Dear design office,

We supply handling robots to the builders of egg-packing lines, who install them in their own palletizing cells. We need a six-axis arm with a palletizing gripper, 1,000 a year.

The gripper takes two open cardboard trays of egg cartons side by side and sets them on 1,200 x 800 mm pallets. A tray measures 425 x 370 x 155 mm and weighs 8 kg. The stacking pattern leaves 25 mm free at the ends of each tray, and trays should land within 1 mm of the same place every time.

Some of our customers will fit heavier heads later. The arm must therefore carry 180 kg at its flange, tooling included, and reach 2,702 mm from its swing axis to the wrist centre. The flange follows ISO 9409-1-125-6-M10. Pallets stand all round, so the arm has to serve a full circle. The three main axes should turn at 100°/s or more, and the wrist axes at 150°/s or more.

The cell gives three-phase 400 V, 5 kW on average, air at 6 bar and a field bus. Air and bus must reach the gripper. If power or air fails, neither arm nor trays may drop. The halls are dusty and sometimes damp: IP54.

Whatever is bolted to the floor must stay within 900 x 900 mm. The whole machine, without trays, may weigh 1,350 kg, which is what our customers' trucks can lift.

This is a middle-priced product. Line builders compare prices, but a stopped line costs them more than the arm does.

We understand that you machine, cut, weld, print and assemble in house. You also have the usual outside firms for castings, forgings, plastics and rubber, extrusions, springs, heat treatment, coatings and electronics, and catalogue suppliers for drives and pneumatics.

Kind regards

**Design reasoning**

**What 180 kg at full reach asks**

The load is 180 × 9.81 = 1,766 N. With the lower arm leaning 76° and the wrist level with the elbow, reach is 325 + 1,150 sin 76° + √(1,225² + 300²) = 2,702 mm.

The worst case has the flange pointing outward, 225 mm past the wrist. The load then stands 1,116 + 1,261 + 225 = 2,602 mm from the shoulder and makes 4,595 N m. The links add about 5,100 N m by estimate, so the shoulder holds some 9,700 N m.

**Four choices that set the layout**

| Question | Option | Result |
|---|---|---|
| Shoulder's dead weight | Larger drive alone | Nearly twice the torque of a 28.4 N m motor, and past the reducer's 5,400 N m |
| | Counterweight 0.6 m behind | 5,250 / (9.81 × 0.6) = 890 kg; breaks the mass limit |
| | **Gas balancer** | 35 kN × 0.150 m = 5,250 N m at full reach |
| Wrist motors | At the wrist | 27 kg moves 1.2 m further out: about 320 N m more on the shoulder |
| | **Behind the elbow** | Needs three long shafts, but the forearm stays slim |
| End of swing | Dog against a fixed pin | Two 50 mm sleeves at 405 mm radius meet at 173° |
| | **Dog against a tipping lever** | Turns 180° each way and stops at 182° |
| Holding a tray | Suction | An open tray has no top face |
| | Forks underneath | Must draw out sideways over the next tray's place |
| | **Clamping the ends** | Needs 20 mm beyond each end |

**Torque, axis by axis**

Each main axis has a 4.4 kW motor and each wrist axis a 1.5 kW motor, both good for 4,500 rpm. The reducers are cycloidal.

| Axis | Ratio | Needs, N m | Rated / peak, N m | Speed; motor |
|---|---|---|---|---|
| Swing | 191 | acceleration only | 4,300 / 9,800 | 125°/s; 3,980 rpm |
| Shoulder | 210 | 4,550 beside the balancer | 5,000 / 12,200 | 115°/s; 4,030 rpm |
| Elbow | 190 | 3,800 | 4,500 / 11,000 | 125°/s; 3,960 rpm |
| Roll | 132 | payload alone: 1,766 × 0.225 = 397 | 1,000 / 2,400 | 182°/s; 4,000 rpm |
| Bend | 136 | 397 | 1,000 / 2,400 | 175°/s; 3,980 rpm |
| Twist | 88 | one tray, flange on edge: 78 × 0.187 = 15 | 618 / 1,500 | 265°/s; 3,870 rpm |

The shoulder is tightest near 60° of lean, not at full reach, because the balancer's lever and pressure are lower there. On the swing, the payload alone, hanging under the wrist at full reach, is 180 × 2.702² = 1,314 kg m². Peak torque brings it to speed in 1,314 × 2.18 / 9,800 = 0.29 s, and the links add to that.

**A hollow swing axis**

The swing motor stands behind the axis and drives a centre gear on a hollow reducer. A steel tube through the middle keeps grease from the wires. An acetal riser lines it. The 28 mm harness runs up through it and twists over the 600 mm between its holds.

**Three shafts in one forearm**

Roll uses a 60.3 x 5.5 mm tube, bend a 38 x 6 mm tube inside it, and twist a 24 mm bar inside that. The wheels step down toward the motors, so each motor draws out by itself. Mitre gears turn the corner at the wrist.

All these gears lie ahead of the last reducers, so their play is divided. The meshes before the twist reducer add up to about 0.023 rad. Over 45, and at a tray corner 428 mm out, that is 0.2 mm; the splines add to it.

At the elbow's peak torque the forearm, where its wall thins to 13 mm 600 mm from the elbow, sees 11,000 × 850 / 1,450 = 6,450 N m with the load at the flange, or about 37 MPa. The steps at both ends raise that past the 53 MPa estimated for a load at the wrist. As-cast A356 yields near 85 MPa, but fatigue at the steps must still be worked out, and the walls thickened if it governs.

**Two trays by their ends**

Each tray hangs between two thin stainless blades with rubber pads. A 25 mm cylinder pulls with 412 mm² × 0.6 MPa = 247 N. At a friction of 0.6 a pair of jaws holds about 295 N, against a tray's 78 N. The opposite jaw has a 32 mm cylinder, whose 415 N keeps it on its end stop. That jaw fixes the tray's place.

**Making a thousand a year**

That number pays for patterns and a simple rubber mould, but not for die-casting tools at these sizes.

| Pieces | Material | Process, and what it asks |
|---|---|---|
| Base, turret, lower arm, elbow housing, wrist neck, tilting body | ductile iron | sand-cast with cores, machined; draft, 3 mm of stock |
| Forearm | aluminium A356 | sand-cast round one core, both ends turned |
| Motor plate, wrist lid | aluminium 6061-T6 | milled from plate |
| Gears, spline ends, idler pin | 16MnCr5 | turned, toothed where needed, case-hardened; room for the hob to run out |
| Long shafts | steel C45 | sawn, keyseated, ends ground |
| Bend cap, cable tube, tool flange, bearing housings | steel C45 | turned |
| Balancer pins | 42CrMo4 | turned, hardened, ground |
| Covers, panel, hatch, brackets | steel S235 | laser-cut, some bent |
| Floor plate, stop lever | steel S235 | plasma-cut, drilled or reamed |
| Harness boot | chloroprene rubber | press-moulded in halves |
| Gripper deck and spacer; rails and beams | 6061-T6; 6063-T6 | cut or turned; sawn T-slot profile |
| Jaws; pads | 304; natural rubber | laser-cut and bent; die-cut |

Motors, reducers, balancer, bearings, seals, cylinders and valves are bought.

**Cables and air**

The harness climbs the lower arm and branches behind the elbow in the rubber boot. Air and bus go on through a box on top of the elbow. A conduit loop of 1,310 mm takes up roll and bend. Three loose turns round the gripper's spacer wind up or open by one as the tool twists.

**Assembly and service**

The swing unit is built first. Lower arm, balancer, elbow and forearm follow. The balancer goes on empty and is charged in place. Then comes the wrist, and the three shafts slide in from behind with their wheels on. Motor plate, wrist motors, harness and gripper finish the arm.

Grease ports open to the outside. The encoders' two backup cells sit on a hatch and are changed one at a time. Paired reamed holes mark each axis's zero.

**Check against the brief**

| Target | Verdict |
|---|---|
| 180 kg | To be tested: the static sum holds at every lean, but by only about 9 % near 60°, on estimated link weights, which must be worked out before release |
| Reach 2,702 mm | Met |
| Full circle | Met: ±180° |
| 100 and 150°/s | Wrist not shown: it is geared for 175°/s or more, but a 180 kg head 0.25 m past the flange takes 1,766 × 0.475 × 2.62 = 2.2 kW at 150°/s from a 1.5 kW motor. Main axes to be tested under load: they are geared for 115°/s or more, but lifting 4,550 N m that fast takes 9.1 kW, before losses, from a 4.4 kW motor for a moment. The motors' torque curves must cover both, or larger motors are needed |
| Trays on the pallet | Met: two side by side take 744 of 800 mm |
| 25 mm at tray ends | Met: open jaws need 20 mm |
| Within 1 mm | To be tested |
| ISO flange | Met: six M10 on 125 mm, 80 mm pilot |
| 400 V, 5 kW average | To be tested on the real cycle |
| Air and field bus at the gripper | Met: hose and bus cable end at its regulator and valves |
| No drop on failure | To be tested: the shoulder brake holds 72 × 210 = 15,120 N m; bistable valves and a check valve keep the jaws shut. If the balancer loses its gas while a head's centre of mass lies 0.25 m past the flange, 9,700 + 1,766 × 0.25 = 10,140 N m hang on that brake. The 43 N m brake of the other main motors would hold only 43 × 210 = 9,030 N m there, so the shoulder has a motor of its own |
| IP54 | To be tested |
| 900 x 900 mm | Met: 807 x 760 mm over floor plate and rear socket |
| 1,350 kg | Met as drawn: 1,207 kg, which leaves 143 kg for dampers and heavier castings |
| Middle price | Not costed |
| Few stopped lines | Open: the life of reducers, bearings and dress pack has to be calculated |

These weak spots stay open:

- A 180 kg head's centre of mass may lie only (5,000 − 4,550) / 1,766 = 0.25 m past the flange when the arm is stretched out, or it overloads the shoulder. The bend axis alone would allow at most 1,000 / 1,766 − 0.225 = 0.34 m. I have to ask the buyer where the later heads' centres lie.
- The shoulder's main bearings see an estimated 11,000 N m of tilt, their full rating. The final weights and forces must confirm that, or larger bearings go in.
- The dress pack bends tightly at the ends of travel, and the cell's program must keep the wide gripper off the forearm there. Hose and cable need their bend radii checked, and a longer loop if these are too small.
- The elbow housing has a heavy junction that freezes late, so the first castings should be sounded.

One is a plain miss:

- The buffers end a slow overrun only: at the shoulder's full speed the payload alone carries ½ × 180 × 5.2² = 2.4 kJ, which the controller and brakes must stop. All three main axes need dampers, in place of buffers and swing sleeves, that end a full-speed overrun with 180 kg by themselves. The balancer needs a longer stroke, or it runs out before the shoulder's damper has done its work, and dogs and castings may grow heavier. This need is missed. Still to be worked out are each axis's whole energy, links and rotors included, the force and travel of its damper, and from these the balancer's stroke and the loads on dogs and castings.

I haven't yet put the dampers or the balancer's longer stroke into the model below, and I won't release it without both.

design.py (build123d, millimetres) builds the pieces and their assembly, and ends with product, the parts list, where each made piece names the folder of its shop programs. Its other words: bodies: what moves as one, the first standing still; joins: how the copies of a body hold; joints: a tree, each at 0 in the pose drawn; stops: copies that meet at the end of a range; loops: pins that close a linkage; couples: gears, screws, belts and cables; followers: pushed along until they touch; order: each copy with the way it comes from, and how far; show: about six seconds of the product at work; stands: false if it is held, hung or bolted down; mounted: what a wall, door or bench holds; pushed: stays until it is moved on; yearly: how many are made in a year; spec: the ratings, loads, sizes and flows of such a product; drives: what moves each axis; tools: tool points with their payload; harnesses: wires and cables with their ends, holds and runs, cut to length; tolerances: datums, sizes and fits that matter, by piece. Part 1 of 6:

FILE: design.py
"""Six-axis handling arm, 180 kg at 2,702 mm, with a palletizing gripper for two open trays.

Each link is drawn in its own frame: X forward, Y to the arm's left, Z up.
"""

import math
from bisect import bisect
from contextlib import contextmanager
from functools import cache
from itertools import accumulate, pairwise
from typing import NamedTuple

from build123d import *


FRONT, REAR, LEFT, RIGHT, UP, DOWN = (1, 0, 0), (-1, 0, 0), (0, 1, 0), (0, -1, 0), (0, 0, 1), (0, 0, -1)
PITCH = {3: 0.5, 4: 0.7, 5: 0.8, 6: 1, 8: 1.25, 10: 1.5, 12: 1.75, 16: 2, 20: 2.5}
CLEAR = {3: 3.4, 4: 4.5, 5: 5.5, 6: 6.6, 8: 9, 10: 11, 12: 13.5, 20: 22}
HEAD = {3: (5.5, 2.5), 4: (7, 3), 5: (8.5, 4), 6: (10, 5), 8: (13, 6), 10: (16, 8), 12: (18, 10), 20: (30, 17)}  # ISO 4762 head, key
SLIP, TIGHT, SNUG = 0.04, 0.03, 0.012  # off a shaft that slides in; of a fit that alone holds a piece; under a bearing's ring that a shoulder locates
STOCK = 3  # on the machined faces of castings
LEAD_IN, SEAL_LEAD_IN = 0.5, 1
OIL_PORT, OIL_PITCH = 10, 1


def sin(angle):
    return math.sin(math.radians(angle))


def cos(angle):
    return math.cos(math.radians(angle))


def tan(angle):
    return math.tan(math.radians(angle))


def polar(radius, angle, centre=(0, 0)):
    return centre[0] + radius * cos(angle), centre[1] + radius * sin(angle)


def circle_of(pcd, count, centre=(0, 0), first=None):
    """A bolt circle that straddles its centre lines, unless the first angle is given."""
    return [polar(pcd / 2, (180 / count if first is None else first) + 360 * k / count, centre) for k in range(count)]


def corners(a, b, centre=(0, 0)):
    return [(centre[0] + i * a / 2, centre[1] + j * b / 2) for i, j in ((1, 1), (-1, 1), (-1, -1), (1, -1))]


def on_x(x, spots):
    return [(x, y, z) for y, z in spots]


def on_y(y, spots):
    return [(x, y, z) for x, z in spots]


def on_z(z, spots):
    return [(x, y, z) for x, y in spots]


def facing(at, out, toward=None):
    """A place whose z points out of a face."""
    return Plane(at, toward or (LEFT if out in (FRONT, REAR) else FRONT), out).location


class Holes(NamedTuple):
    name: str
    spots: list  # mouths
    out: tuple
    d: float
    depth: float
    kind: str = "drill"  # or tap, ream, port
    sink: tuple = ()  # counterbore: diameter, depth
    pilot: float = 0  # depth of the tap drill, if it runs through

    @property
    def pitch(self):
        return OIL_PITCH if self.kind == "port" else PITCH[self.d]

    @property
    def drilled(self):
        """Diameter and depth of the tap drill."""
        return self.d - self.pitch, self.pilot or self.depth + 3 * self.pitch


class Seat(NamedTuple):
    name: str
    at: tuple
    out: tuple
    face: float  # diameter of the machined face
    steps: tuple = ()  # bores: diameter, depth
    cored: float = 0  # diameter of the hole as cast
    bored: float = 0  # the step that is bored to H7
    lead_in: float = LEAD_IN


class Turned(NamedTuple):
    start: float
    outside: list  # diameter (a pair for a cone), z at which it ends
    inside: list = ()
    grooves: list = ()  # diameter, from, to


class Gear(NamedTuple):
    module: float
    teeth: int
    backlash: float = 0.04  # off each tooth; a mesh has twice as much

    @property
    def pitch(self):
        return self.module * self.teeth

    @property
    def tip(self):
        return self.module * (self.teeth + 2)

    @property
    def relief(self):
        """Just under the roots, where the hob runs out."""
        return self.module * (self.teeth - 2.6)


class Key(NamedTuple):
    width: float
    height: float
    length: float
    in_shaft: float
    in_hub: float


class Motor(NamedTuple):
    flange: float
    thick: float
    pcd: float
    screw: int
    pilot: float
    across: float
    wound: float  # from the flange to the end of the stator frame
    braked: float  # ... of the brake
    length: float  # ... of the encoder
    cap: float
    shaft: float
    reach: float
    key: Key
    tapped: int  # in the shaft's end

    @property
    def key_at(self):
        return 4 + self.key.length / 2 - self.reach


class Reducer(NamedTuple):
    """The carrier's face lies on z = 0 and the unit behind it."""
    flange: float
    body: float
    tail: float
    carrier: float
    length: float
    front: float  # depth of the flange's two faces
    back: float
    case_pcd: float
    case_count: int
    case_screw: int
    spots: list  # carrier screws
    screw: int
    bore: float


# ---------------------------------------------------------------- skeleton and pose
SHOULDER_AT = (325, 650)
ARM_LENGTH = 1150
FOREARM_UP = 300
FOREARM_LENGTH = 1225
FLANGE_OUT = 225
LEAN, RISE, YAW = 3, 7, 25  # lower arm from upright, forearm from level, gripper about the vertical
BEND_ANGLE = 90 + RISE
SWING_RANGE, SHOULDER_RANGE, ELBOW_RANGE = (-180, 180), (-60, 76), (-86, 90)
ROLL_RANGE, BEND_RANGE, TWIST_RANGE = (-360, 360), (-130, 130), (-360, 360)
FLOOR_PLATE = (780, 760, 30, 20)  # long, wide, thick, corner

BASE = Pos(0, 0, FLOOR_PLATE[2]) * Rot(0, 0, 180)
ARM = BASE * Pos(SHOULDER_AT[0], 0, SHOULDER_AT[1]) * Rot(0, LEAN, 0)
ELBOW = ARM * Pos(0, 0, ARM_LENGTH) * Rot(0, -LEAN - RISE, 0)
WRIST = ELBOW * Pos(FOREARM_LENGTH, 0, FOREARM_UP)
TILT = WRIST * Rot(0, BEND_ANGLE, 0)
TOOL = Pos((TILT * Pos(FLANGE_OUT, 0, 0)).position) * Rot(0, 0, YAW)
SHAFTS = ELBOW * facing((0, 0, FOREARM_UP), FRONT)  # z along the forearm, from the elbow

# ---------------------------------------------------------------- bought drives
KEY_5, KEY_6, KEY_10 = Key(5, 5, 20, 3, 2.3), Key(6, 6, 20, 3.5, 2.8), Key(10, 8, 32, 5, 3.3)  # DIN 6885
MAIN_MOTOR = Motor(180, 20, 200, 12, 114.3, 168, 125, 172, 225, 84, 35, 55, KEY_10, 8)
WRIST_MOTOR = Motor(130, 12, 145, 8, 110, 118, 135, 185, 230, 68, 22, 44, KEY_6, 6)
MOTOR_PILOT, MOTOR_COLLAR, MOTOR_THREAD = 4, 6, 19
FIN_PITCH, FIN_SLOT, FIN_COUNT = 10, 5, 9
END_FINS, MOTOR_HEADS = (48, 6), [(6, corners(76, 140)), (4, corners(72, 72))]  # inner end, depth; tie screws, cap screws
SOCKET_HIGH = 16
SWING_MOTOR_ANGLE = 207
SWING_REDUCER = Reducer(440, 364, 352, 340, 129, 54, 84, 400, 24, 12, circle_of(300, 20, first=SWING_MOTOR_ANGLE)[2:-1], 12, 100)
SHOULDER_REDUCER = Reducer(340, 288, 276, 262, 115, 27, 54, 314, 24, 12, [polar(118, 90 * q + 13 * k) for q in range(4) for k in range(-2, 3)], 12, 52)
ELBOW_REDUCER = Reducer(304, 260, 248, 218, 124, 14, 36, 282, 24, 10, circle_of(170, 20), 12, 52)
ROLL_REDUCER = Reducer(200, 166, 158, 146, 100, 29, 43, 183, 16, 8, circle_of(118, 12), 8, 76)
BEND_REDUCER = Reducer(190, 156, 146, 134, 66, 28, 44, 173, 12, 8, circle_of(108, 10, first=180)[1:], 10, 36)
TWIST_REDUCER = Reducer(160, 132, 128, 118, 52, 19, 31, 146, 12, 6, circle_of(100, 12), 8, 36)
REDUCER_PILOT, CARRIER_PROUD, CARRIER_SEAT = 14, 6, 4
SWING_DOWEL_AT, SHOULDER_DOWEL_PCD, ELBOW_DOWEL_PCD, SUN_GEAR = polar(150, 36), 160, 138, (140, 14)
# Grease crosses a carrier by one bore to the discs, round the ring of pins, and out by a bore on the far side. Each bore: radius, angle, z of its mouth
GREASE_WAYS = {SWING_REDUCER.carrier: ((150, 342, 0), (100, 162, 0)), SHOULDER_REDUCER.carrier: ((100, 270, 0), (100, 90, -SHOULDER_REDUCER.length)),
               ELBOW_REDUCER.carrier: ((42, 90, 0), (85, 270, -ELBOW_REDUCER.length)), ROLL_REDUCER.carrier: ((40, 0, -4), (50, 180, -ROLL_REDUCER.length))}
GREASE_WAY, GUARD_HOLES = OIL_PORT - OIL_PITCH, (64, circle_of(194, 8))
ELBOW_OUTLET = Holes("grease outlet", on_z(0, [polar(*GREASE_WAYS[ELBOW_REDUCER.carrier][0][:2])]), UP, OIL_PORT, 12, "port")  # reached through the lower arm's head
PLAY = 0.05  # between the parts of a bought unit
O_RING, O_GROOVE, O_RING_AT = 2.5, (2, 3.4), 7  # cord; depth and width; behind the flange
LIP_SEAL, CHEEK_SEAL, GEARBOX_SEAL, BONDED_SEAL = (50, 72, 8), (90, 110, 8), (75, 90, 8), (8.7, 14, 1)
DRUM_SEAL, ROLL_NOSE_SEAL, BEND_NOSE_SEAL = (70, 110, 8), (48, 58, 4), (24, 32, 4)
INPUT_HOLE = 54
B6808, B6816, B6818, B6904, B6905, B6912 = (40, 52, 7), (80, 100, 10), (90, 115, 13), (20, 37, 9), (25, 42, 9), (60, 85, 13)
NNF5008 = (40, 68, 38)
HK2516, HK5025, NEEDLE_CUP = (25, 32, 16, 2.5, 26), (50, 58, 25, 3, 43), 1  # bore, outside, width, needle, needles; the cup's wall
CIRCLIP = {25: (23.9, 1.2, 1.3, 3), 40: (37.5, 1.75, 1.85, 4.4), 60: (57, 2, 2.15, 5.8), 90: (86.5, 3, 3.15, 8.2)}  # DIN 471 groove, ring, slot, rim
DOWEL, DIAMOND_PIN = (8, 20), (8, 1.6)  # a diamond pin's shank is so long, and its head keeps two lands so wide
# A buffer ends an overrun at teaching speed; 8 down, the dog lands on its steel core, which bears the stalled drive's 60 kN. From full speed the brakes stop the arm
BUFFER, BUFFER_CORE = (36, 20, 8, 12), (22, 12)  # across, high, stud, its length
STOP_PIN, STOP_SLEEVE = (25, 70, 20, 27, 36, 16, 12), (25, 50, 32)  # ISO 7379: shoulder, its length, thread, its length, head, its height, key
BLANKING_CAP = (80, 88, 2, 10)  # hole, rim, thick, skirt
FITTING = (9.73, 0.907, 6, 16.5)  # G1/8: thread, pitch, its length; height
PLUG_LONG, HOSE, LUG = 8, 6, 1
NUT_6, LOCK_NUT_6, LOCK_NUT_4, INLET_NUT = (6, 10, 5.2), (6, 10, 5.2, 7), (4, 7, 3.2, 5), (10, 16, 5)  # thread, flats, high, with the nylon ring
WASHER_8, WASHER_20, LOCK_WASHER = (8.4, 16, 1.6), (21, 37, 3), (6.4, 11, 0.7)  # ISO 7089, DIN 6798


def groove(d, at, way=1):
    """The circlip groove of a shaft, beside the face at which the ring bears."""
    return CIRCLIP[d][0], *sorted((at, at + way * CIRCLIP[d][2]))


def seal_groove(d, at):
    return d - 2 * O_GROOVE[0], at - O_GROOVE[1] / 2, at + O_GROOVE[1] / 2


def motor_seat(name, at, out, face, wall, *more):
    """Pilot, seal seat and passage under a main motor."""
    return Seat(name, at, out, face, ((MAIN_MOTOR.pilot, MOTOR_PILOT + 1), (LIP_SEAL[1], MOTOR_PILOT + 3 + LIP_SEAL[2]), *more, (INPUT_HOLE, wall)), INPUT_HOLE - 2 * STOCK)


def stop_seat(at, out, standing=STOP_SLEEVE[2]):
    """Takes the shoulder of a stop pin, and leaves so much of it standing."""
    return Seat("stop pin seat", at, out, STOP_BOSS + 6, ((STOP_PIN[0], STOP_PIN[1] - standing),))


def stop_threads(*seats):
    return Holes("stop pins", [tuple(Vector(seat.at) - Vector(seat.out) * seat.steps[0][1]) for seat in seats], seats[0].out, STOP_PIN[2], STOP_PIN[3] + 4, "tap")


def case_seat(name, at, out, face, unit):
    """H7 round a reducer's pilot. Seats too large for the boring head are circled twice at size and gauged"""
    return Seat(name, at, out, face, ((unit.body, REDUCER_PILOT + 1),), unit.body - 2 * STOCK, lead_in=SEAL_LEAD_IN)


# ---------------------------------------------------------------- base
FOOT = (-312, 296, 312, 30, 50)  # rear, front, half width, top, corner
FOOT_PADS, FOOT_PAD = corners(456, 488, (-8, 0)), 116
FOOT_SCREWS = [(x + s * 17 * math.copysign(1, x), y - s * 17 * math.copysign(1, y)) for x, y in FOOT_PADS for s in (1, -1)]
FOOT_DOWELS = [(x + 24 * math.copysign(1, x), y + 24 * math.copysign(1, y)) for x, y in FOOT_PADS]
FOOT_TOP = FOOT[3] + 2
DRUM_R, DRUM_TOP, DRUM_LAND, DRUM_WALL, DRUM_ROOF = 250, 210, 444, 20, 165
TUNNEL, TUNNEL_DRAFT = (-380, 135, 196, 20), 6  # rear face, half width, top, wall; wider at the foot
FRONT_BOSS = (265, 75)  # face, half width
LEDGE, BASE_COVER, BASE_COVER_SCREWS = (390, 14, 34), 440, circle_of(416, 8, first=0)  # mouth, underside, top
# The swing stop: the turret's dog pushes a lever over against a sleeved pin, which ends the turn at 182 degrees each way
STOP_MARGIN, STOP_BOSS, STOP_RIB, STOP_PAD_Z = 2, 52, 22, 250
LEVER, LEVER_X, LEVER_BACKED, SWING_DOG_R = (145, 44, 30), -270, 95, 405  # between its centres, wide, thick
LEVER_TOUCH, DOG_STOPPED = (LEVER[1] + STOP_SLEEVE[1]) / 2, polar(SWING_DOG_R, STOP_MARGIN, (LEVER_X, 0))
LEVER_SWING = math.degrees(math.atan2(*DOG_STOPPED[::-1]) + math.asin(LEVER_TOUCH / math.hypot(*DOG_STOPPED)))
STOP_PINS = [(LEVER_X, 0), *[polar(LEVER_TOUCH, side * (90 - LEVER_SWING), polar(LEVER_BACKED, side * (180 - LEVER_SWING), (LEVER_X, 0))) for side in (1, -1)]]
LEVER_HOLE = Holes("pivot hole", [(0, 0, LEVER[2])], UP, STOP_PIN[0], LEVER[2], "ream")
ANCHORS, ANCHOR = [at for long in (FLOOR_PLATE[0] - 80, 300) for at in corners(long, FLOOR_PLATE[1] - 80)], 22
PANEL_SCREWS = [(y, z) for y in (-124, 124) for z in (55, 115, 175)] + [(-42, 175), (42, 175)]
SHEET, BEND_K = 3, 0.38
GASKET, LIMITER = 6, (6.4, 10, 4)  # the foam is squeezed by a third, down to the sleeves on its screws
PANEL_X = TUNNEL[0] - LIMITER[2] - SHEET
SHELF = (-125, 105, 34)  # front end, half width, underside
SOCKET_AT, SOCKET_HOLE, SOCKET_SCREWS = (0, 135), (150, 50), corners(170, 40, (0, 135))
AIR_INLET, PANEL_EARTH, BASE_EARTH, EARTH_STUD = (-88, 82), (88, 82), (-288, 175), (35, 16)  # stud: long, proud
BOARD, BOARD_AT, STANDOFF = (84, 150, 1.6), (-325, 0), 10
BOARD_HOLES = corners(BOARD[0] - 10, BOARD[1] - 10)
BOARD_PLUGS, CELL_PLUGS = [(BOARD[0] / 2 - 9, y, pins) for y, pins in ((57, 20), (17, 22), (-26, 22))], [(-18, -62), (10, -62)]  # pin 1 of each
BOARD_PEGS = [(x + 4.3, y - step) for x, y, pins in BOARD_PLUGS for step in (2.2, 1.5 * pins - 5.2)]
BOARD_POSTS = [(BOARD_AT[0] + x, BOARD_AT[1] + y) for x, y in BOARD_HOLES]
PANEL, SHELF_TOP, SHELF_SCREWS = (271, 180, 10, (0, 98)), 62, [(y, 50) for y in (-90, 0, 90)]
TUNNEL_MOUTH = (2 * (TUNNEL[1] - TUNNEL[3]), DRUM_ROOF - 4 - TUNNEL[3], 8, (0, (DRUM_ROOF + TUNNEL[3]) / 2))
GASKET_MOUTH = (TUNNEL_MOUTH[0] - 5, *TUNNEL_MOUTH[1:])
SHELF_THREADS = Holes("standoffs", [(SHELF[0] - x, -y, SHEET) for x, y in BOARD_POSTS], UP, 3, SHEET, "tap")
# A hatch in the tunnel's right wall opens on the board and its plugs. The two 3.6 V backup cells come out on its back, and are changed one at a time
HATCH, HATCH_MOUTH, HATCH_AT, HATCH_SCREWS = (156, 132, 10), (112, 100, 12), (-296, 106), corners(134, 80)
HATCH_LEAN = math.degrees(math.atan(TUNNEL_DRAFT / (TUNNEL[2] - STOCK)))
HATCH_SEAT = facing((HATCH_AT[0], (HATCH_AT[1] - TUNNEL[2]) * tan(HATCH_LEAN) - TUNNEL[1], HATCH_AT[1]), (0, -cos(HATCH_LEAN), sin(HATCH_LEAN)))
HATCH_THREADS = Holes("hatch screws", [tuple((HATCH_SEAT * Pos(*at)).position) for at in HATCH_SCREWS], tuple(Plane(HATCH_SEAT).z_dir), 6, 12, "tap")
CELL, CELL_CLIPS = (17, 50), [(-12, -12), (12, -12)]  # IEC size A

FLOOR_HOLES = [Holes("base screws", on_z(0, FOOT_SCREWS), UP, 20, FLOOR_PLATE[2], "tap"),
               Holes("base dowels", on_z(0, FOOT_DOWELS[::2]), UP, DOWEL[0], 8, "ream"),
               Holes("anchor holes", on_z(0, ANCHORS), UP, ANCHOR, FLOOR_PLATE[2])]
SOLES = [Seat("sole", at, DOWN, FOOT_PAD + 8) for at in on_z(0, FOOT_PADS)]
FOOT_SEATS = [Seat("screw pad", at, UP, FOOT_PAD) for at in on_z(FOOT_TOP, FOOT_PADS)]
SWING_SEAT = case_seat("swing reducer seat", (0, 0, DRUM_TOP), UP, DRUM_LAND + 3, SWING_REDUCER)
BASE_HOLES = [Holes("foot holes", on_z(FOOT_TOP, FOOT_SCREWS), UP, CLEAR[20], FOOT_TOP),
              Holes("swing case screws", on_z(DRUM_TOP, circle_of(SWING_REDUCER.case_pcd, SWING_REDUCER.case_count)), UP, 12, 24, "tap"),
              Holes("panel screws", on_x(TUNNEL[0], PANEL_SCREWS), REAR, 6, 16, "tap"),
              Holes("earth stud", on_z(FOOT[3], [BASE_EARTH]), UP, 6, EARTH_STUD[0] - EARTH_STUD[1] + 2, "tap", pilot=FOOT[3] - STOCK)]
BASE_DOWELS = Holes("dowel holes", on_z(FOOT_TOP, FOOT_DOWELS), UP, DOWEL[0], FOOT_TOP, "ream")
BASE_COVER_THREADS = Holes("cover screws", on_z(LEDGE[1], BASE_COVER_SCREWS), DOWN, 6, 12, "tap")
STOP_SEATS = [stop_seat((*STOP_PINS[0], STOP_PAD_Z), UP, LEVER[2] + 0.5), *[stop_seat(at, UP) for at in on_z(STOP_PAD_Z, STOP_PINS[1:])]]

# ---------------------------------------------------------------- turret
SWING_Z = DRUM_TOP + SWING_REDUCER.back
DECK_R, DECK_UNDER, DECK_TOP, DECK_LAND = 226, SWING_Z - CARRIER_SEAT, 355, 360
SWING_PINION, SWING_WHEEL = Gear(2, 22, 0.1), Gear(2, 118, 0.08)  # the mesh stays free with its centres 0.2 too close
SWING_TEETH = (SWING_Z + 4, SWING_Z + 30)
GEAR_ROOM = (258, 55, SWING_Z + 39)  # round the wheel, round the pinion, roof
SWING_MOTOR_XY = polar((SWING_PINION.pitch + SWING_WHEEL.pitch) / 2, SWING_MOTOR_ANGLE)
SWING_MOTOR_Z, PEDESTAL, PEDESTAL_NECK = 404, (176, 22, 32), 130  # the motor's pad: across, corner, thick
WALL_Y, SHOULDER_Y, WELL_Y, WELL_R = 60, 62, 95, 148
FLANK = (268, 0.27)  # the flat of the left flank: y at the swing axis, fall toward the nose
TURRET_WALL = 15
TURRET_RIM = [*[(polar(180, a, SHOULDER_AT), polar(162, a, SHOULDER_AT)) for a in (-20, 10, 40, 70, 100)],
              ((130, 790), (200, 755)), ((-40, 715), (150, 660)), ((-180, 612), (125, 570)), ((-238, 505), (115, 480)), ((-244, 400), (115, 410)),
              ((-228, 328), (120, 365)), ((-130, 312), (150, 348)), ((60, 316), (230, 346)), ((260, 326), (320, 350)), ((400, 330), (395, 352)),
              ((455, 360), (438, 374)), ((470, 435), (450, 436)), ((472, 515), (450, 520))]
TURRET_ROOM = [((260, 800), (255, 770)), ((130, 772), (205, 742)), ((-32, 700), (158, 655)), ((-168, 602), (132, 568)), ((-221, 502), (122, 482)), ((-226, 415), (122, 420)),
               ((-195, 372), (130, 388)), ((-100, 364), (160, 378)), ((60, 362), (230, 374)), ((260, 352), (320, 368)), ((395, 348), (390, 366)),
               ((440, 372), (426, 384)), ((453, 437), (436, 438)), ((440, 540), (425, 535)), ((360, 720), (345, 700))]
TURRET_PRINTS = [(-110, 590), (55, 672)]  # capped core holes in the inner wall
LEAD_HOLE, LEAD_HOLE_D = (165, 468), 66
CHIN = (250, 440, -134, 345, 420)  # rear, front, right, bottom, top
STOP_BLOCK = (40, 50, 454)  # long, wide, top: the arm's crank boss passes over it as cast
STOP_Y, STOP_Z = -100, 439
ZERO_BLOCK, ZERO_NOTCH = (104, 42, 866), (14, 5)
FLANK_BOSSES, FLANK_BOSS = on_y(254, corners(75, 55, (-38, 452))), 28
FLANK_LEDGES, FLANK_LEDGE = on_y(254, [(-66, 395), (-10, 395)]), (24, 8, 3)
BLANKED_THREADS = Holes("blanked user threads", [(-38, 252, 385), (SHOULDER_AT[0], 130, SHOULDER_AT[1] + 143)], LEFT, 6, 14, "tap")
LIFTING_PADS, LIFTING_PAD = [(220, 362), (-180, 362)], (80, 60, 10, 220)  # for the shipping brackets: long, high, corner, face
RIM_PAD, RIM_PAD_Y = (76, 40, 8, (-70, 322)), -228  # the same on the deck's right side
ZERO_LUG, SWING_ZERO = 30, (0, -233)
BALANCER_AT, BALANCER_Y, CRANK = (-275, 362), -214, 150
EYE, EYE_BORE = (90, 44), NNF5008[1] - TIGHT  # across, wide
PIN_Y, PIN_SHANK, PIN_SEAT, PIN_TIGHT = BALANCER_Y + EYE[1] / 2 + 1, 50, 60, 0.05  # H7/s6
EAR = [(-100, 308), (-325, 308, 12), (-325, 412, 12), (-255, 412, 30), (-228, 394, 20), (-100, 394)]  # grows out of deck and pedestal
EAR_Y, EAR_THICK, PIN_BOSS = -160, 55, 78
EAR_POCKET, EAR_POCKET_DEEP = (84, 22, 10, (-158, 371)), 22  # cores out the root of the ear
EAR_HUB = EAR_Y + EAR_THICK - PIN_Y
CONDUIT, TRUNK, LIMB, BOUGH, BRANCH, TWIG, SPRIG, STALK = 35, 28, 23, 16, 13, 10, 6, 3  # bundles in their clips
CLIP_REACH, CLIP_LINER, CLIP_LEG, CLIP_WIDE = 9, 3, 2, 15  # the screw lies so far beside the bundle
CLIP_BOSS, CLIP_BOSS_Y = 34, TRUNK / 2 + CLIP_LINER
TRUNK_OFF = TRUNK / 2 + CLIP_REACH
RISER_TOP = 550  # the trunk's loose wires twist on the swing axis from the floor of the base to here
SHELF_CLIP, WALL_CLIPS, CHIN_CLIP, TAIL_CLIP = (-145, -TRUNK_OFF), [(TRUNK_OFF, RISER_TOP + 40), (90, 530)], (388, 395), (-170, 480)
POST, POST_CLIP = (30, 80, -106, -84, DECK_TOP - 10, 475), (62, 455)  # rear, front, right, left, bottom, top

SWING_CARRIER_SEAT = Seat("swing carrier seat", (0, 0, DECK_UNDER), DOWN, DECK_LAND + 4, ((SWING_REDUCER.carrier, CARRIER_SEAT),), GEAR_ROOM[0] - 4)
TUBE_SEAT = Seat("cable tube seat", (0, 0, GEAR_ROOM[2]), DOWN, 0, ((B6818[0], DECK_TOP - GEAR_ROOM[2] + 1),), B6818[0] - 2 * STOCK, lead_in=SEAL_LEAD_IN)
PINION_NEEDLES = SWING_TEETH[1] + 22  # the pinion's own bearing stands here, just over its teeth
NEEDLE_SEAT = HK5025[1] - 0.025  # N6
SWING_MOTOR_SEAT = motor_seat("swing motor seat", (*SWING_MOTOR_XY, SWING_MOTOR_Z), UP, 236, SWING_MOTOR_Z - PINION_NEEDLES + 6,
                              (HK5025[1] + 2, SWING_MOTOR_Z - PINION_NEEDLES - HK5025[2] - 1), (NEEDLE_SEAT, SWING_MOTOR_Z - PINION_NEEDLES))._replace(bored=NEEDLE_SEAT)
# The pinion's pocket and the shoulder's input hole are bored with their carrier seats, and each motor's seat is centred on them from the other side
PINION_POCKET = Seat("pinion pocket", (*SWING_MOTOR_XY, SWING_Z), DOWN, 0, ((GEAR_ROOM[1], PINION_NEEDLES - 5 - SWING_Z),), SWING_MOTOR_SEAT.cored, GEAR_ROOM[1])
INPUT_SEAT = Seat("input hole", (SHOULDER_AT[0], SHOULDER_Y, SHOULDER_AT[1]), RIGHT, 0, ((INPUT_HOLE, WELL_Y - SHOULDER_Y - 12),), INPUT_HOLE - 2 * STOCK, INPUT_HOLE)
DOG_SEAT = stop_seat((SWING_DOG_R, 0, DECK_UNDER), DOWN)
SHOULDER_MOTOR_SEAT = motor_seat("shoulder motor seat", (SHOULDER_AT[0], WELL_Y, SHOULDER_AT[1]), LEFT, 266, WELL_Y - SHOULDER_Y + 1)
SHOULDER_CARRIER_SEAT = Seat("shoulder carrier seat", (SHOULDER_AT[0], SHOULDER_Y - CARRIER_SEAT, SHOULDER_AT[1]), RIGHT, 290, ((SHOULDER_REDUCER.carrier, CARRIER_SEAT),), INPUT_HOLE - 2 * STOCK)
EAR_SEAT = Seat("balancer pin seat", (BALANCER_AT[0], PIN_Y, BALANCER_AT[1]), RIGHT, PIN_BOSS + 6, ((PIN_SHANK, PIN_SEAT),), PIN_SHANK - 2 * STOCK, PIN_SHANK)
# Fresh grease goes down through the swing carrier and rises through the gear room to its two outlets; with these shut, on through the needles to the vent under the motor's seal
SWING_PORTS = Holes("grease ports", on_z(DECK_TOP, [(105, -35), (-10, -110)]), UP, OIL_PORT, 12, "port", pilot=DECK_TOP - GEAR_ROOM[2])
SWING_INLET = Holes("grease inlet", on_z(DECK_TOP, [polar(*GREASE_WAYS[SWING_REDUCER.carrier][0][:2])]), UP, OIL_PORT, 12, "port", pilot=DECK_TOP - SWING_Z)
PEDESTAL_VENT = Holes("grease vent", [(SWING_MOTOR_XY[0] - PEDESTAL[0] / 2, SWING_MOTOR_XY[1], SWING_MOTOR_Z - 22)], REAR, OIL_PORT, 12, "port", pilot=60)
SHOULDER_OUTLET = Holes("grease outlet", on_y(WELL_Y, [polar(GREASE_WAYS[SHOULDER_REDUCER.carrier][0][0], 90, SHOULDER_AT)]), LEFT, OIL_PORT, 12, "port", pilot=WELL_Y - SHOULDER_Y)  # the inlets are in the arm's hub
SHOULDER_DOWELS = Holes("carrier dowels", on_y(WELL_Y, circle_of(SHOULDER_DOWEL_PCD, 2, SHOULDER_AT, 0)), LEFT, DOWEL[0], WELL_Y - SHOULDER_Y, "ream")  # the seat centres the carrier, and a diamond pin in the front hole clocks it; both take fixture screws
FIXTURE_HOLES = [Holes("block holes", on_y(WALL_Y + 2, [(SHOULDER_AT[0] + x, ZERO_BLOCK[2] - 16) for x in (-36, 36)]), RIGHT, 8, ZERO_BLOCK[1] - 2),
                 Holes("ear holes", on_y(EAR_Y, [(-238, 320), (-313, 320), (-313, 400)]), RIGHT, 8, EAR_THICK)]
LIFTING_THREADS = [Holes("shipping brackets", on_y(LIFTING_PAD[3], [(x + dx, z) for x, z in LIFTING_PADS for dx in (-20, 20)]), LEFT, 16, 24, "tap"),
                   Holes("shipping brackets", on_y(RIM_PAD_Y, circle_of(40, 2, RIM_PAD[3], 0)) + on_y(CHIN[2], [(295, 378), (335, 378)]), RIGHT, 16, 24, "tap")]
SWING_DOWEL = Holes("carrier dowel", on_z(SWING_Z, [SWING_DOWEL_AT]), DOWN, DOWEL[0], DOWEL[1] / 2 + 1, "ream")
DRAIN = Holes("drain", [(350, 84, 322)], DOWN, 8, 30)  # from the lowest point of the flank's room
DECK_VENTS = Holes("deck vents", on_z(DECK_TOP, [polar(198, a) for a in (270, 325, 340, 355)]), UP, 8, 18)
CHIN_VENTS = Holes("chin vents", on_z(CHIN[4], [(400, -85), (400, -45), (360, 30)]), UP, 8, 20)
KEY_HOLE = Holes("key hole", on_z(DECK_TOP, [polar(SWING_REDUCER.case_pcd / 2, 308)]), UP, 20, 26)  # swung over each case screw in turn, to lift the turret off
SHOULDER_BUFFERS = [Holes("buffer stud", [(SHOULDER_AT[0] + out[0] * STOP_BLOCK[0] / 2, STOP_Y, STOP_Z)], out, BUFFER[2], STOP_BLOCK[0], "tap") for out in (FRONT, REAR)]
TURRET_HOLES = [Holes("swing carrier screws", on_z(SWING_Z, SWING_REDUCER.spots), DOWN, 12, 25, "tap"),
                Holes("swing motor screws", on_z(SWING_MOTOR_Z, circle_of(MAIN_MOTOR.pcd, 4, SWING_MOTOR_XY)), UP, 12, 20, "tap"),
                Holes("shoulder carrier screws", on_y(WELL_Y, [(SHOULDER_AT[0] + x, SHOULDER_AT[1] + z) for x, z in SHOULDER_REDUCER.spots]), LEFT, CLEAR[12], WELL_Y - SHOULDER_Y),
                Holes("shoulder motor screws", on_y(WELL_Y, circle_of(MAIN_MOTOR.pcd, 4, SHOULDER_AT)), LEFT, 12, 18, "tap"),
                Holes("pin screw", on_y(PIN_Y + PIN_SEAT, [BALANCER_AT]), RIGHT, 12, EAR_HUB - PIN_SEAT, "tap"),
                Holes("trunk clips", on_y(CLIP_BOSS_Y, WALL_CLIPS) + on_y(CHIN[2], [CHIN_CLIP]) + on_y(POST[2], [POST_CLIP]), RIGHT, 6, 13, "tap"),
                Holes("branch clip", on_y(WALL_Y, [TAIL_CLIP]), RIGHT, 6, TURRET_WALL, "tap"),
                Holes("user threads", FLANK_BOSSES, LEFT, 8, 10, "tap"),
                SHOULDER_BUFFERS[0]]

TUBE_BORE, TUBE_FOOT, TUBE_SCREWS = 60, SWING_Z - SWING_REDUCER.length, circle_of(116, 4)
WHEEL_BEARINGS = (SWING_Z + 2, SWING_Z + 2 + B6818[2])
WHEEL_CLIP = WHEEL_BEARINGS[1] + B6818[2]
TUBE_SEALS = {"Tube foot O-ring": (SWING_REDUCER.bore, TUBE_FOOT + 12), "Tube head O-ring": (B6818[0], DECK_TOP - 11)}
CABLE_TUBE = Turned(TUBE_FOOT - 8, [(130, TUBE_FOOT), (SWING_REDUCER.bore - 0.1, WHEEL_BEARINGS[0]), (B6818[0] - SNUG, WHEEL_CLIP + 2), (B6818[0] - 0.3, DECK_TOP + 4)],
                    [(TUBE_BORE, DECK_TOP + 4)], [groove(90, WHEEL_CLIP), *(seal_groove(*seal) for seal in TUBE_SEALS.values())])
RISER_TUBE, GLAND = (65, 50), (16, 4)  # the riser lines the steel tube and stands on it; the bush that shuts it: plug, rim
CABLE_RISER = Turned(CABLE_TUBE.start - 7, [(TUBE_BORE - 0.4, DECK_TOP - 56), (TUBE_BORE + 0.1, CABLE_TUBE.outside[-1][1]), (RISER_TUBE[0], RISER_TOP)],
                     [((RISER_TUBE[1] + 6, RISER_TUBE[1]), TUBE_FOOT), (RISER_TUBE[1], RISER_TOP)])
PINION_TIP, PINION_KEYED = SWING_TEETH[0] - SWING_MOTOR_Z, MAIN_MOTOR.key_at - KEY_10.length / 2 - 1
SWING_PINION_SHAFT = Turned(PINION_TIP, [(SWING_PINION.tip, SWING_TEETH[1] - SWING_MOTOR_Z + 20), (LIP_SEAL[0], -MOTOR_COLLAR)],
                            [(15, PINION_TIP + 22), (CLEAR[8], PINION_KEYED - 5), (MAIN_MOTOR.shaft, -MOTOR_COLLAR)],
                            [(38, SWING_TEETH[1] - SWING_MOTOR_Z, SWING_TEETH[1] - SWING_MOTOR_Z + 18)])
TUBE_HOLES = Holes("carrier screws", on_z(CABLE_TUBE.start, TUBE_SCREWS), DOWN, CLEAR[5], TUBE_FOOT - CABLE_TUBE.start)
SHOULDER_INPUT, ELBOW_INPUT = 160, 130  # length of the input gears from the motor's flange
# Each pin is shrunk into a bored seat, and its eye turns on sealed rollers. A circlip holds the bearing; a screwed keeper backs it up, and holds the pin home
PIN_BEARING, PIN_CLIP = [PIN_Y - BALANCER_Y + side * NNF5008[2] / 2 for side in (-1, 1)]
PIN_END, PIN_KEEPER = PIN_CLIP + 6, (13, 52, 6)
BALANCER_PIN = Turned(-PIN_SEAT, [(PIN_SHANK + PIN_TIGHT, 1), (48, PIN_BEARING), (NNF5008[0] - SNUG, PIN_END)], [(CLEAR[12], PIN_END)], [groove(40, PIN_CLIP)])
BALANCER = (96, 350, 55, 120, 315, 30, 36)  # barrel, its end, bore, from, to, piston, rod
GAS_JACKET = (63, 82, 110, 330, 8)  # round the bore, it takes the gas that the piston drives out: inside, outside, from, to, ports
CRANK_ANGLE = math.degrees(math.atan2(BALANCER_AT[1] - SHOULDER_AT[1], BALANCER_AT[0] - SHOULDER_AT[0]))
CRANK_AT = polar(CRANK, CRANK_ANGLE)  # in line with the balancer when the arm stands upright
CRANK_NOW = polar(CRANK, CRANK_ANGLE - LEAN, SHOULDER_AT)
BALANCER_SPAN = math.dist(BALANCER_AT, CRANK_NOW)

# ---------------------------------------------------------------- lower arm
ARM_PARTING, ARM_WALL = -105, 15
HUB_R, HUB_WIDEST, HEAD_R = 180, -50, 145
# Rows: z, half depth, right, left, fullness of the left and the right side, widest line. The shank rises from a bowl at the hub to the crease, where its left face breaks away toward the head
CREASE = (600, 125, -142, 57, (6, 3.5), -90)
SHANK_ROWS = [(-HUB_R, HUB_R, -136, -22, (5, 2.2), HUB_WIDEST), (10, HUB_R, -136, -22, (5, 2.2), HUB_WIDEST), (95, 162, -136, -2, (5, 2.2), -52), (170, 139, -136, 42, (5.5, 2.6), -60),
              (250, 129, -136, 55, (6, 3), -70), (420, 126, -138, 56, (6, 3.5), -82), CREASE]
HEAD_ROWS = [CREASE, (630, 124, -143, 44, (6, 3.5), -92), (670, 123, -144, 33, (5.5, 3.5), -94), (800, 119, -150, -1, (5, 3.5), -102), (880, 118, -154, -26, (5, 3.5), ARM_PARTING),
             *[(*row, (5, 3.5), ARM_PARTING) for row in ((970, 122, -158, -58), (1060, 138, -162, -86), (1135, HEAD_R, -162, -88), (ARM_LENGTH + HEAD_R, HEAD_R, -162, -88))]]
ARM_ROOM = ((115, 156, -136, 8, (5, 2.3), -54), (1078, 138, -162, -87, (5, 3.5), ARM_PARTING))  # the core's first and last rows
COLLAR_Y, COLLAR_R = SHOULDER_Y - SHOULDER_REDUCER.back, 174
CUP_FLOOR, CUP_ROUND = -108, 45
ELBOW_Y, ELBOW_WEB, ELBOW_BOSS, ELBOW_POCKET, ELBOW_SWEEP = -80, -118, 236, 214, 157
COVER, COVER_HOLE, COVER_SCREWS = 122, 84, circle_of(106, 4)
COVER_SLANT = 16
COVER_SEATS = [facing((0, 13, 728), (0, cos(COVER_SLANT), sin(COVER_SLANT))), facing((0, -136, 500), RIGHT)]
ARM_CLIPS = [(-58, -143, 290), (-64, -147, 600), (-66, -153, 800)]
DOG = (40, 226, 26, 150)  # thick, reach, half width, length
DOG_PLACES = [Rot(0, 0, limit + way * STOP_MARGIN) * Pos(way * (STOP_BLOCK[0] / 2 + BUFFER[1] + DOG[0] / 2), -DOG[1]) for way, limit in zip((-1, 1), SHOULDER_RANGE)]  # they meet the buffers just past the range
STOP_LUG = (-20, 20, -62, -24, 948, 986)  # rear, front, right, left, bottom, top; the elbow's cheek passes its left as cast
ZERO_PAD, ELBOW_ZERO = (-18, 18, 42, 56, 189, 222), (10, -182)  # rear, front, right, left, bottom, top; from the elbow
ARM_BOSS, ARM_THREADS = 28, Holes("user threads", on_y(CREASE[3] + 5, circle_of(66, 2, (0, 488), 0)), LEFT, 8, 10, "tap")
ARM_PADS, ARM_PAD = on_y(CREASE[3] + 4, [(0, 540), (0, 570)]), (120, 16, 4)  # cast on for the foundry's marks: long, high, corner
ARM_BUFFERS = [Holes("buffer stud", [at], out, BUFFER[2], 15, "tap") for at, out in (((121, -70, 905), FRONT), ((STOP_LUG[0], -41, sum(STOP_LUG[4:]) / 2), REAR))]
ANVIL, ELBOW_DOG = (40, 90), [(-41, 10, 954, 1040), (-50, -30, 954, 986)]  # on the elbow housing: across, deep; right, left, bottom, top of the dog and of its toe
SHOULDER_SEAT = case_seat("shoulder reducer seat", (0, COLLAR_Y, 0), LEFT, 2 * COLLAR_R + 6, SHOULDER_REDUCER)
ELBOW_CARRIER_SEAT = Seat("elbow carrier seat", (0, ELBOW_Y + CARRIER_SEAT, ARM_LENGTH), LEFT, ELBOW_BOSS + 6, ((ELBOW_REDUCER.carrier, CARRIER_SEAT),), 110)
ELBOW_SCREW_SEAT = Seat("elbow screw face", (0, ELBOW_WEB, ARM_LENGTH), RIGHT, 200, (), 110)
CRANK_SEAT = Seat("balancer pin seat", (CRANK_AT[0], PIN_Y, CRANK_AT[1]), RIGHT, PIN_BOSS + 6, ((PIN_SHANK, PIN_SEAT),), PIN_SHANK - 2 * STOCK, PIN_SHANK)
ARM_PORTS = Holes("grease ports", on_y(-138, [(60, -60), (60, 60)]), RIGHT, OIL_PORT, 12, "port", pilot=138 + CUP_FLOOR)
ELBOW_DOWEL = Holes("carrier dowel", on_y(ELBOW_WEB, [(ELBOW_DOWEL_PCD / 2, ARM_LENGTH)]), RIGHT, DOWEL[0], ELBOW_Y - ELBOW_WEB, "ream")
ARM_TOOLING = Holes("tooling holes", on_y(ELBOW_Y - 3, [(x, ARM_LENGTH + 105) for x in (-73, 73)]), LEFT, CLEAR[8], 82)
DOG_TOOLING = Holes("tooling holes", on_y(ARM_PARTING - DOG[2], [tuple((place * Pos(0, 36)).position)[:2] for place in DOG_PLACES]), RIGHT, 8, 2 * DOG[2])
ELBOW_SCREWS = Holes("elbow carrier screws", on_y(ELBOW_WEB, [(x, ARM_LENGTH + z) for x, z in ELBOW_REDUCER.spots]), RIGHT, CLEAR[12], ELBOW_Y - ELBOW_WEB)
COVER_THREADS = [Holes("cover screws", [tuple((seat * Pos(*p)).position) for p in COVER_SCREWS], tuple(Plane(seat).z_dir), 5, 10, "tap") for seat in COVER_SEATS]
ARM_HOLES = [Holes("shoulder case screws", on_y(COLLAR_Y, circle_of(SHOULDER_REDUCER.case_pcd, SHOULDER_REDUCER.case_count)), LEFT, 12, 27, "tap"),
             Holes("pin screw", on_y(PIN_Y + PIN_SEAT, [CRANK_AT]), RIGHT, 12, 29, "tap"),
             Holes("trunk clips", ARM_CLIPS, RIGHT, 6, 12, "tap"), ELBOW_SCREWS, *COVER_THREADS, *ARM_BUFFERS]

# ---------------------------------------------------------------- elbow housing and wrist gearbox
RING_R, RING_Y, RING_FLOOR, RECESS_R = 154, ELBOW_Y + ELBOW_REDUCER.back, ELBOW_Y + ELBOW_REDUCER.length + 3, 130
ELBOW_MOTOR_Y = RING_FLOOR + 25
RECESS = [(-200, RECESS_R), (RECESS_R, RECESS_R, RECESS_R - 1), (RECESS_R, -RECESS_R * tan(25), RECESS_R - 1), (-5, -174), (-200, -174)]  # x, -z
CHEEK_Y, CHEEK_WALL = (-20, 135), 12
CHEEK_RIM = [((275, 345), (262, 300)), ((205, 305), (220, 270)), ((184, 188), (204, 182)), ((122, 134), (156, 120)), ((-25, 140), (90, 70)), ((-120, 80), (68, 25)),
             ((-156, -20), (60, -20)), ((-118, -115), (62, -70)), ((-10, -172), (75, -105)), ((100, -145), (110, -100)), ((205, -45), (188, -20)), ((292, 85), (270, 95)),
             ((346, 200), (318, 200)), ((346, 310), (310, 280))]
CHEEK_ROOM = [(108, -98, 4), (122, -104, 6), (186, -25, 60), (270, 92, 60), (316, 205, 12), (212, 205, 8), (200, 155, 30), (152, 116, 30), (104, 108, 4), (148, 42, 100), (148, -45, 100)]
CHEEK_PRINT = ((195, 80), 50)
FEED_RIB, FEED_RIB_THICK = [(90, 130), (110, 62), (180, 112), (330, 155), (330, 210), (200, 210)], 32  # inside the cheek, it feeds the ring from the nose while the iron freezes
# Pinion and wheel of each wrist motor, on like centres. The wheels step down toward the motors, so each pinion draws out past those behind it
WRIST_GEARS = {name: (Gear(1.5, teeth, 0.075), Gear(1.5, 112 - teeth, 0.075)) for name, teeth in (("Roll", 28), ("Bend", 33), ("Twist", 38))}
PINIONS, WHEELS = [{name: pair[k] for name, pair in WRIST_GEARS.items()} for k in (0, 1)]
WRIST_MOTOR_ANGLES = (270, 37, 143)  # roll, bend, twist
WRIST_MOTOR_YZ = [polar((pinion.pitch + wheel.pitch) / 2, a) for (pinion, wheel), a in zip(WRIST_GEARS.values(), WRIST_MOTOR_ANGLES)]
PLATE_X, GEARBOX_X, BULKHEAD, FOREARM_X = 125, 150, (236, 262), 360
GEARBOX_REAR = [(137, 122, 30), (-137, 122, 30), (-137, -35, 60), (-76, -153, 26), (76, -153, 26), (137, -35, 60)]
GEARBOX_NOSE, GEARBOX_WALL, NOSE_BORE = 133, 20, 184
PLATE_SCREWS, PLATE_DOWELS = [(0, 112), *[(s * y, z) for y, z in ((90, 112), (127, 80), (122, -42), (88, -108), (24, -143)) for s in (1, -1)]], [(105, -75), (-105, -75)]
WHEEL_WIDE, WHEEL_STEP = 18, 21
TWIST_X = GEARBOX_X + WHEEL_STEP - WHEEL_WIDE  # rear faces of the three wheels
BEND_X, ROLL_X = TWIST_X + WHEEL_STEP, TWIST_X + 2 * WHEEL_STEP
# The twist shaft first whirls at 2,750 rpm and runs at 1,990; the bend tube keeps 2.75 of wall under its keyseats
ROLL_TUBE, BEND_TUBE, TWIST_BAR = (60.3, 5.5, 60, 0.04), (38, 6, 37.5, 0.035), (24, 0, 23.5, 0.028)  # stock, wall, ground ends, tight in wheel and spline end
ROLL_BEARINGS = (BULKHEAD[0] + 1, BULKHEAD[0] + 1 + B6816[2])
GEARBOX_SEAL_X = ROLL_BEARINGS[1] + B6816[2] + 2
SEAL_BOSS, ROLL_HUB_END = (112, GEARBOX_SEAL_X + GEARBOX_SEAL[2] + 1), GEARBOX_SEAL_X + 11  # across, face

ROLL_WHEEL = Turned(ROLL_X, [(WHEELS["Roll"].tip, ROLL_X + WHEEL_WIDE), (86, ROLL_BEARINGS[0]), (B6816[0] + SNUG, GEARBOX_SEAL_X - 1), (GEARBOX_SEAL[0], ROLL_HUB_END - 4), ((GEARBOX_SEAL[0], 71), ROLL_HUB_END)],
                    [(B6912[1], ROLL_X + B6912[2]), (76, ROLL_X + B6912[2] + 1.5), (ROLL_TUBE[2], ROLL_HUB_END)])
BEND_WHEEL = Turned(BEND_X, [(WHEELS["Bend"].tip, BEND_X + WHEEL_WIDE), (66, ROLL_X), (B6912[0] + SNUG, ROLL_X + B6912[2])], [(B6808[1], BEND_X + B6808[2]), (49, BEND_X + B6808[2] + 1.5), (BEND_TUBE[2], ROLL_X + B6912[2])])
TWIST_WHEEL = Turned(GEARBOX_X - B6808[2], [(B6808[0] + SNUG, GEARBOX_X), (44, TWIST_X), (WHEELS["Twist"].tip, TWIST_X + WHEEL_WIDE), (44, BEND_X), (B6808[0] + SNUG, BEND_X + B6808[2])], [(TWIST_BAR[2], BEND_X + B6808[2])])
BEND_PINION, TWIST_PINION = [Turned(PLATE_X - x - WHEEL_WIDE, [(PINIONS[name].tip, PLATE_X - x), (36, -MOTOR_COLLAR)], [(WRIST_MOTOR.shaft, -MOTOR_COLLAR)]) for name, x in (("Bend", BEND_X), ("Twist", TWIST_X))]
PINION_BOSS, ROLL_TEETH = (56, ROLL_X + WHEEL_WIDE + 6), (PLATE_X - ROLL_X - WHEEL_WIDE, PLATE_X - ROLL_X)  # across, face: the long roll pinion has a bearing beyond its teeth
ROLL_PINION = Turned(PLATE_X - PINION_BOSS[1] - B6904[2], [(B6904[0] + SNUG, PLATE_X - PINION_BOSS[1]), (25, ROLL_TEETH[0]), (PINIONS["Roll"].tip, ROLL_TEETH[1]), (36, -MOTOR_COLLAR)],
                     [(CLEAR[6], -WRIST_MOTOR.reach - 5), (WRIST_MOTOR.shaft, -MOTOR_COLLAR)])
PINION_WASHER, BEVEL_WASHER = (6.4, 30, 4), (6.4, 22, 3)
SHIM = (48, 51.8, 0.5)  # picked from 0.1 to 1 to leave the three wheels 0.05 of end play
BOX, BOX_AT, BOX_BOSS = (170, 180, 92), (222, 0, FOREARM_UP + 143), 26
BOX_SCREWS, BOX_WALL, BOX_LID_Z, BOX_LID_SCREWS = corners(100, 110), 8, BOX[2] - 14, corners(BOX[0] - 20, BOX[1] - 20)
BOX_LID_THREADS = Holes("lid screws", on_z(BOX_LID_Z, BOX_LID_SCREWS), UP, 4, 10, "tap")
BOX_SOCKETS, BOX_PORTS = [[facing((BOX[0] / 2, y, 30), FRONT) for y in pair] for pair in ((40, -12), (66, 12))]  # in, out
OUTLET, OUTLET_AT, OUTLET_SCREWS = (44, 76, 30), (245, CHEEK_Y[1], 125), [(0, 30), (0, -30)]
OUTLET_SOCKETS, OUTLET_PORTS = [[facing((-OUTLET[0] / 2, side * 13, OUTLET[2] / 2), REAR), facing((-side * 11, -OUTLET[1] / 2, OUTLET[2] / 2), RIGHT)] for side in (-1, 1)]  # in, out
# A rubber boot wraps the harness where it branches behind the elbow. Its two halves close round the laid wires, under a clip at the waist and a tie at each cuff
BOOT_Y, BOOT_WALL, BOOT_WAIST, WAIST_AT, WAIST_LONG = -215, 4, 72, (-123, 168), 24
BOOT_TRUNK = [(WAIST_AT[0], WAIST_AT[1] - WAIST_LONG / 2, 0, BOOT_WAIST), (-114, 138, -4, 86), (-107, 120, -10, 88), (-102, 100, -18, 90), (-92, 78, -27, 68), (-80, 58, -30, LIMB + 2 * BOOT_WALL)]  # x, z, lean, across
BOOT_POUCH = [(WAIST_AT[0], WAIST_AT[1] + WAIST_LONG / 2, 0, BOOT_WAIST), (-116, 194, 0, 84), (-98, 212, 0, 120), (-85, 240, 0, 138), (-83, 270, 0, 120), (-80, 298, 0, 76), (-76, 318, 0, BRANCH + 2 * BOOT_WALL)]
BOOT_CUFFS, CUFF_LONG = [(BOOT_TRUNK[-1], -1), (BOOT_POUCH[-1], 1)], 16  # the row that each stands on, and its way from there
BOOT_SPOUT, CABLE_TIE = ((-112, 230), 46, -138), (4.8, 1.3, 6)  # place, across, end; wide, thick, head
STRAP_THREAD = Holes("strap screw", [(BOOT_WAIST + 2 * CLIP_REACH, 0, BOOT_WAIST / 2 + CLIP_LINER)], UP, 5, 7, "tap")  # of the hinged clamp round the waist
BRACKET_SCREWS, BRACKET_Z, BRACKET_X, BRACKET_CLIP = [(-126, 16), (-116, 52)], 192, (-180, -125), (-137, 40)
BRACKET_THICK = 5  # it carries the boot across the whole width of the elbow
BRACKET_END, WAIST_CLIP = BOOT_Y + BOOT_WAIST / 2 + CLIP_LINER, (WAIST_AT[0] - BOOT_WAIST / 2 - CLIP_REACH, WAIST_AT[1])

ELBOW_SEAT = case_seat("elbow reducer seat", (0, RING_Y, 0), RIGHT, 2 * RING_R + 4, ELBOW_REDUCER)
ELBOW_MOTOR_SEAT = motor_seat("elbow motor seat", (0, ELBOW_MOTOR_Y, 0), LEFT, 250, ELBOW_MOTOR_Y - RING_FLOOR + 1)
BRACKET_SEAT = Seat("bracket pad", (-118, ELBOW_MOTOR_Y, 33), LEFT, 66)
GEARBOX_SEAT = Seat("roll bearing seat", (BULKHEAD[0], 0, FOREARM_UP), REAR, 0, ((B6816[1], 2 * B6816[2] + 1), (94, 2 * B6816[2] + 2), (GEARBOX_SEAL[1], SEAL_BOSS[1] - BULKHEAD[0] + 1)),
                    GEARBOX_SEAL[1] - 2 * STOCK, B6816[1])
PINION_SEAT = Seat("pinion bearing seat", (PINION_BOSS[1], 0, FOREARM_UP + WRIST_MOTOR_YZ[0][1]), REAR, 0, ((B6904[1], B6904[2] + 1), (33, B6904[2] + 12)), 27, B6904[1])
SPIGOT = (NOSE_BORE + 2 * STOCK, 6)
NOSE_SEAT = Seat("forearm seat", (FOREARM_X, 0, FOREARM_UP), FRONT, 2 * GEARBOX_NOSE + 8, ((SPIGOT[0], SPIGOT[1] + 1),), NOSE_BORE)
FOREARM_SCREWS = circle_of(238, 24)
FOREARM_SCREW = (8, 35)  # its captive washer spreads the head's load on the aluminium
ELBOW_PORTS = Holes("grease ports", on_y(ELBOW_MOTOR_Y, [(0, 105), (0, -105)]), LEFT, OIL_PORT, 12, "port", pilot=ELBOW_MOTOR_Y - RING_FLOOR)
BULKHEAD_HOLES = Holes("tooling holes", on_x(BULKHEAD[1], circle_of(160, 3, (0, FOREARM_UP), 90)), FRONT, OIL_PORT, 12, "port", pilot=BULKHEAD[1] - BULKHEAD[0])  # plugged for good
BOX_THREADS = Holes("box screws", [(BOX_AT[0] + x, y, BOX_AT[2]) for x, y in BOX_SCREWS], UP, 6, 14, "tap")
OUTLET_THREADS = Holes("outlet screws", [(OUTLET_AT[0] + x, OUTLET_AT[1], OUTLET_AT[2] + z) for x, z in OUTLET_SCREWS], LEFT, 5, CHEEK_WALL, "tap")
BRACKET_THREADS = Holes("bracket screws", on_y(ELBOW_MOTOR_Y, BRACKET_SCREWS), LEFT, 8, 15, "tap")
EYE_THREAD = Holes("lifting eye", [(338, 0, FOREARM_UP + GEARBOX_NOSE + 4)], UP, 12, 20, "tap")
ELBOW_TOOLING = Holes("case screw holes that run through", on_y(RING_Y, [circle_of(ELBOW_REDUCER.case_pcd, ELBOW_REDUCER.case_count)[k] for k in (6, 8, 12, 14, 15)]), RIGHT, 10 - PITCH[10], ELBOW_MOTOR_Y - RING_Y)
ELBOW_HOLES = [Holes("elbow case screws", on_y(RING_Y, circle_of(ELBOW_REDUCER.case_pcd, ELBOW_REDUCER.case_count)), RIGHT, 10, 22, "tap"),
               Holes("elbow motor screws", on_y(ELBOW_MOTOR_Y, circle_of(MAIN_MOTOR.pcd, 4)), LEFT, 12, 18, "tap", pilot=21),
               Holes("forearm screws", [(FOREARM_X, y, FOREARM_UP + z) for y, z in FOREARM_SCREWS], FRONT, 8, 18, "tap"),
               Holes("plate screws", [(GEARBOX_X, y, FOREARM_UP + z) for y, z in PLATE_SCREWS], REAR, 8, 18, "tap"),
               Holes("plate dowels", [(GEARBOX_X, y, FOREARM_UP + z) for y, z in PLATE_DOWELS], REAR, DOWEL[0], DOWEL[1] / 2, "ream"),
               BOX_THREADS, OUTLET_THREADS, BRACKET_THREADS]
PLATE_THICK = GEARBOX_X - PLATE_X
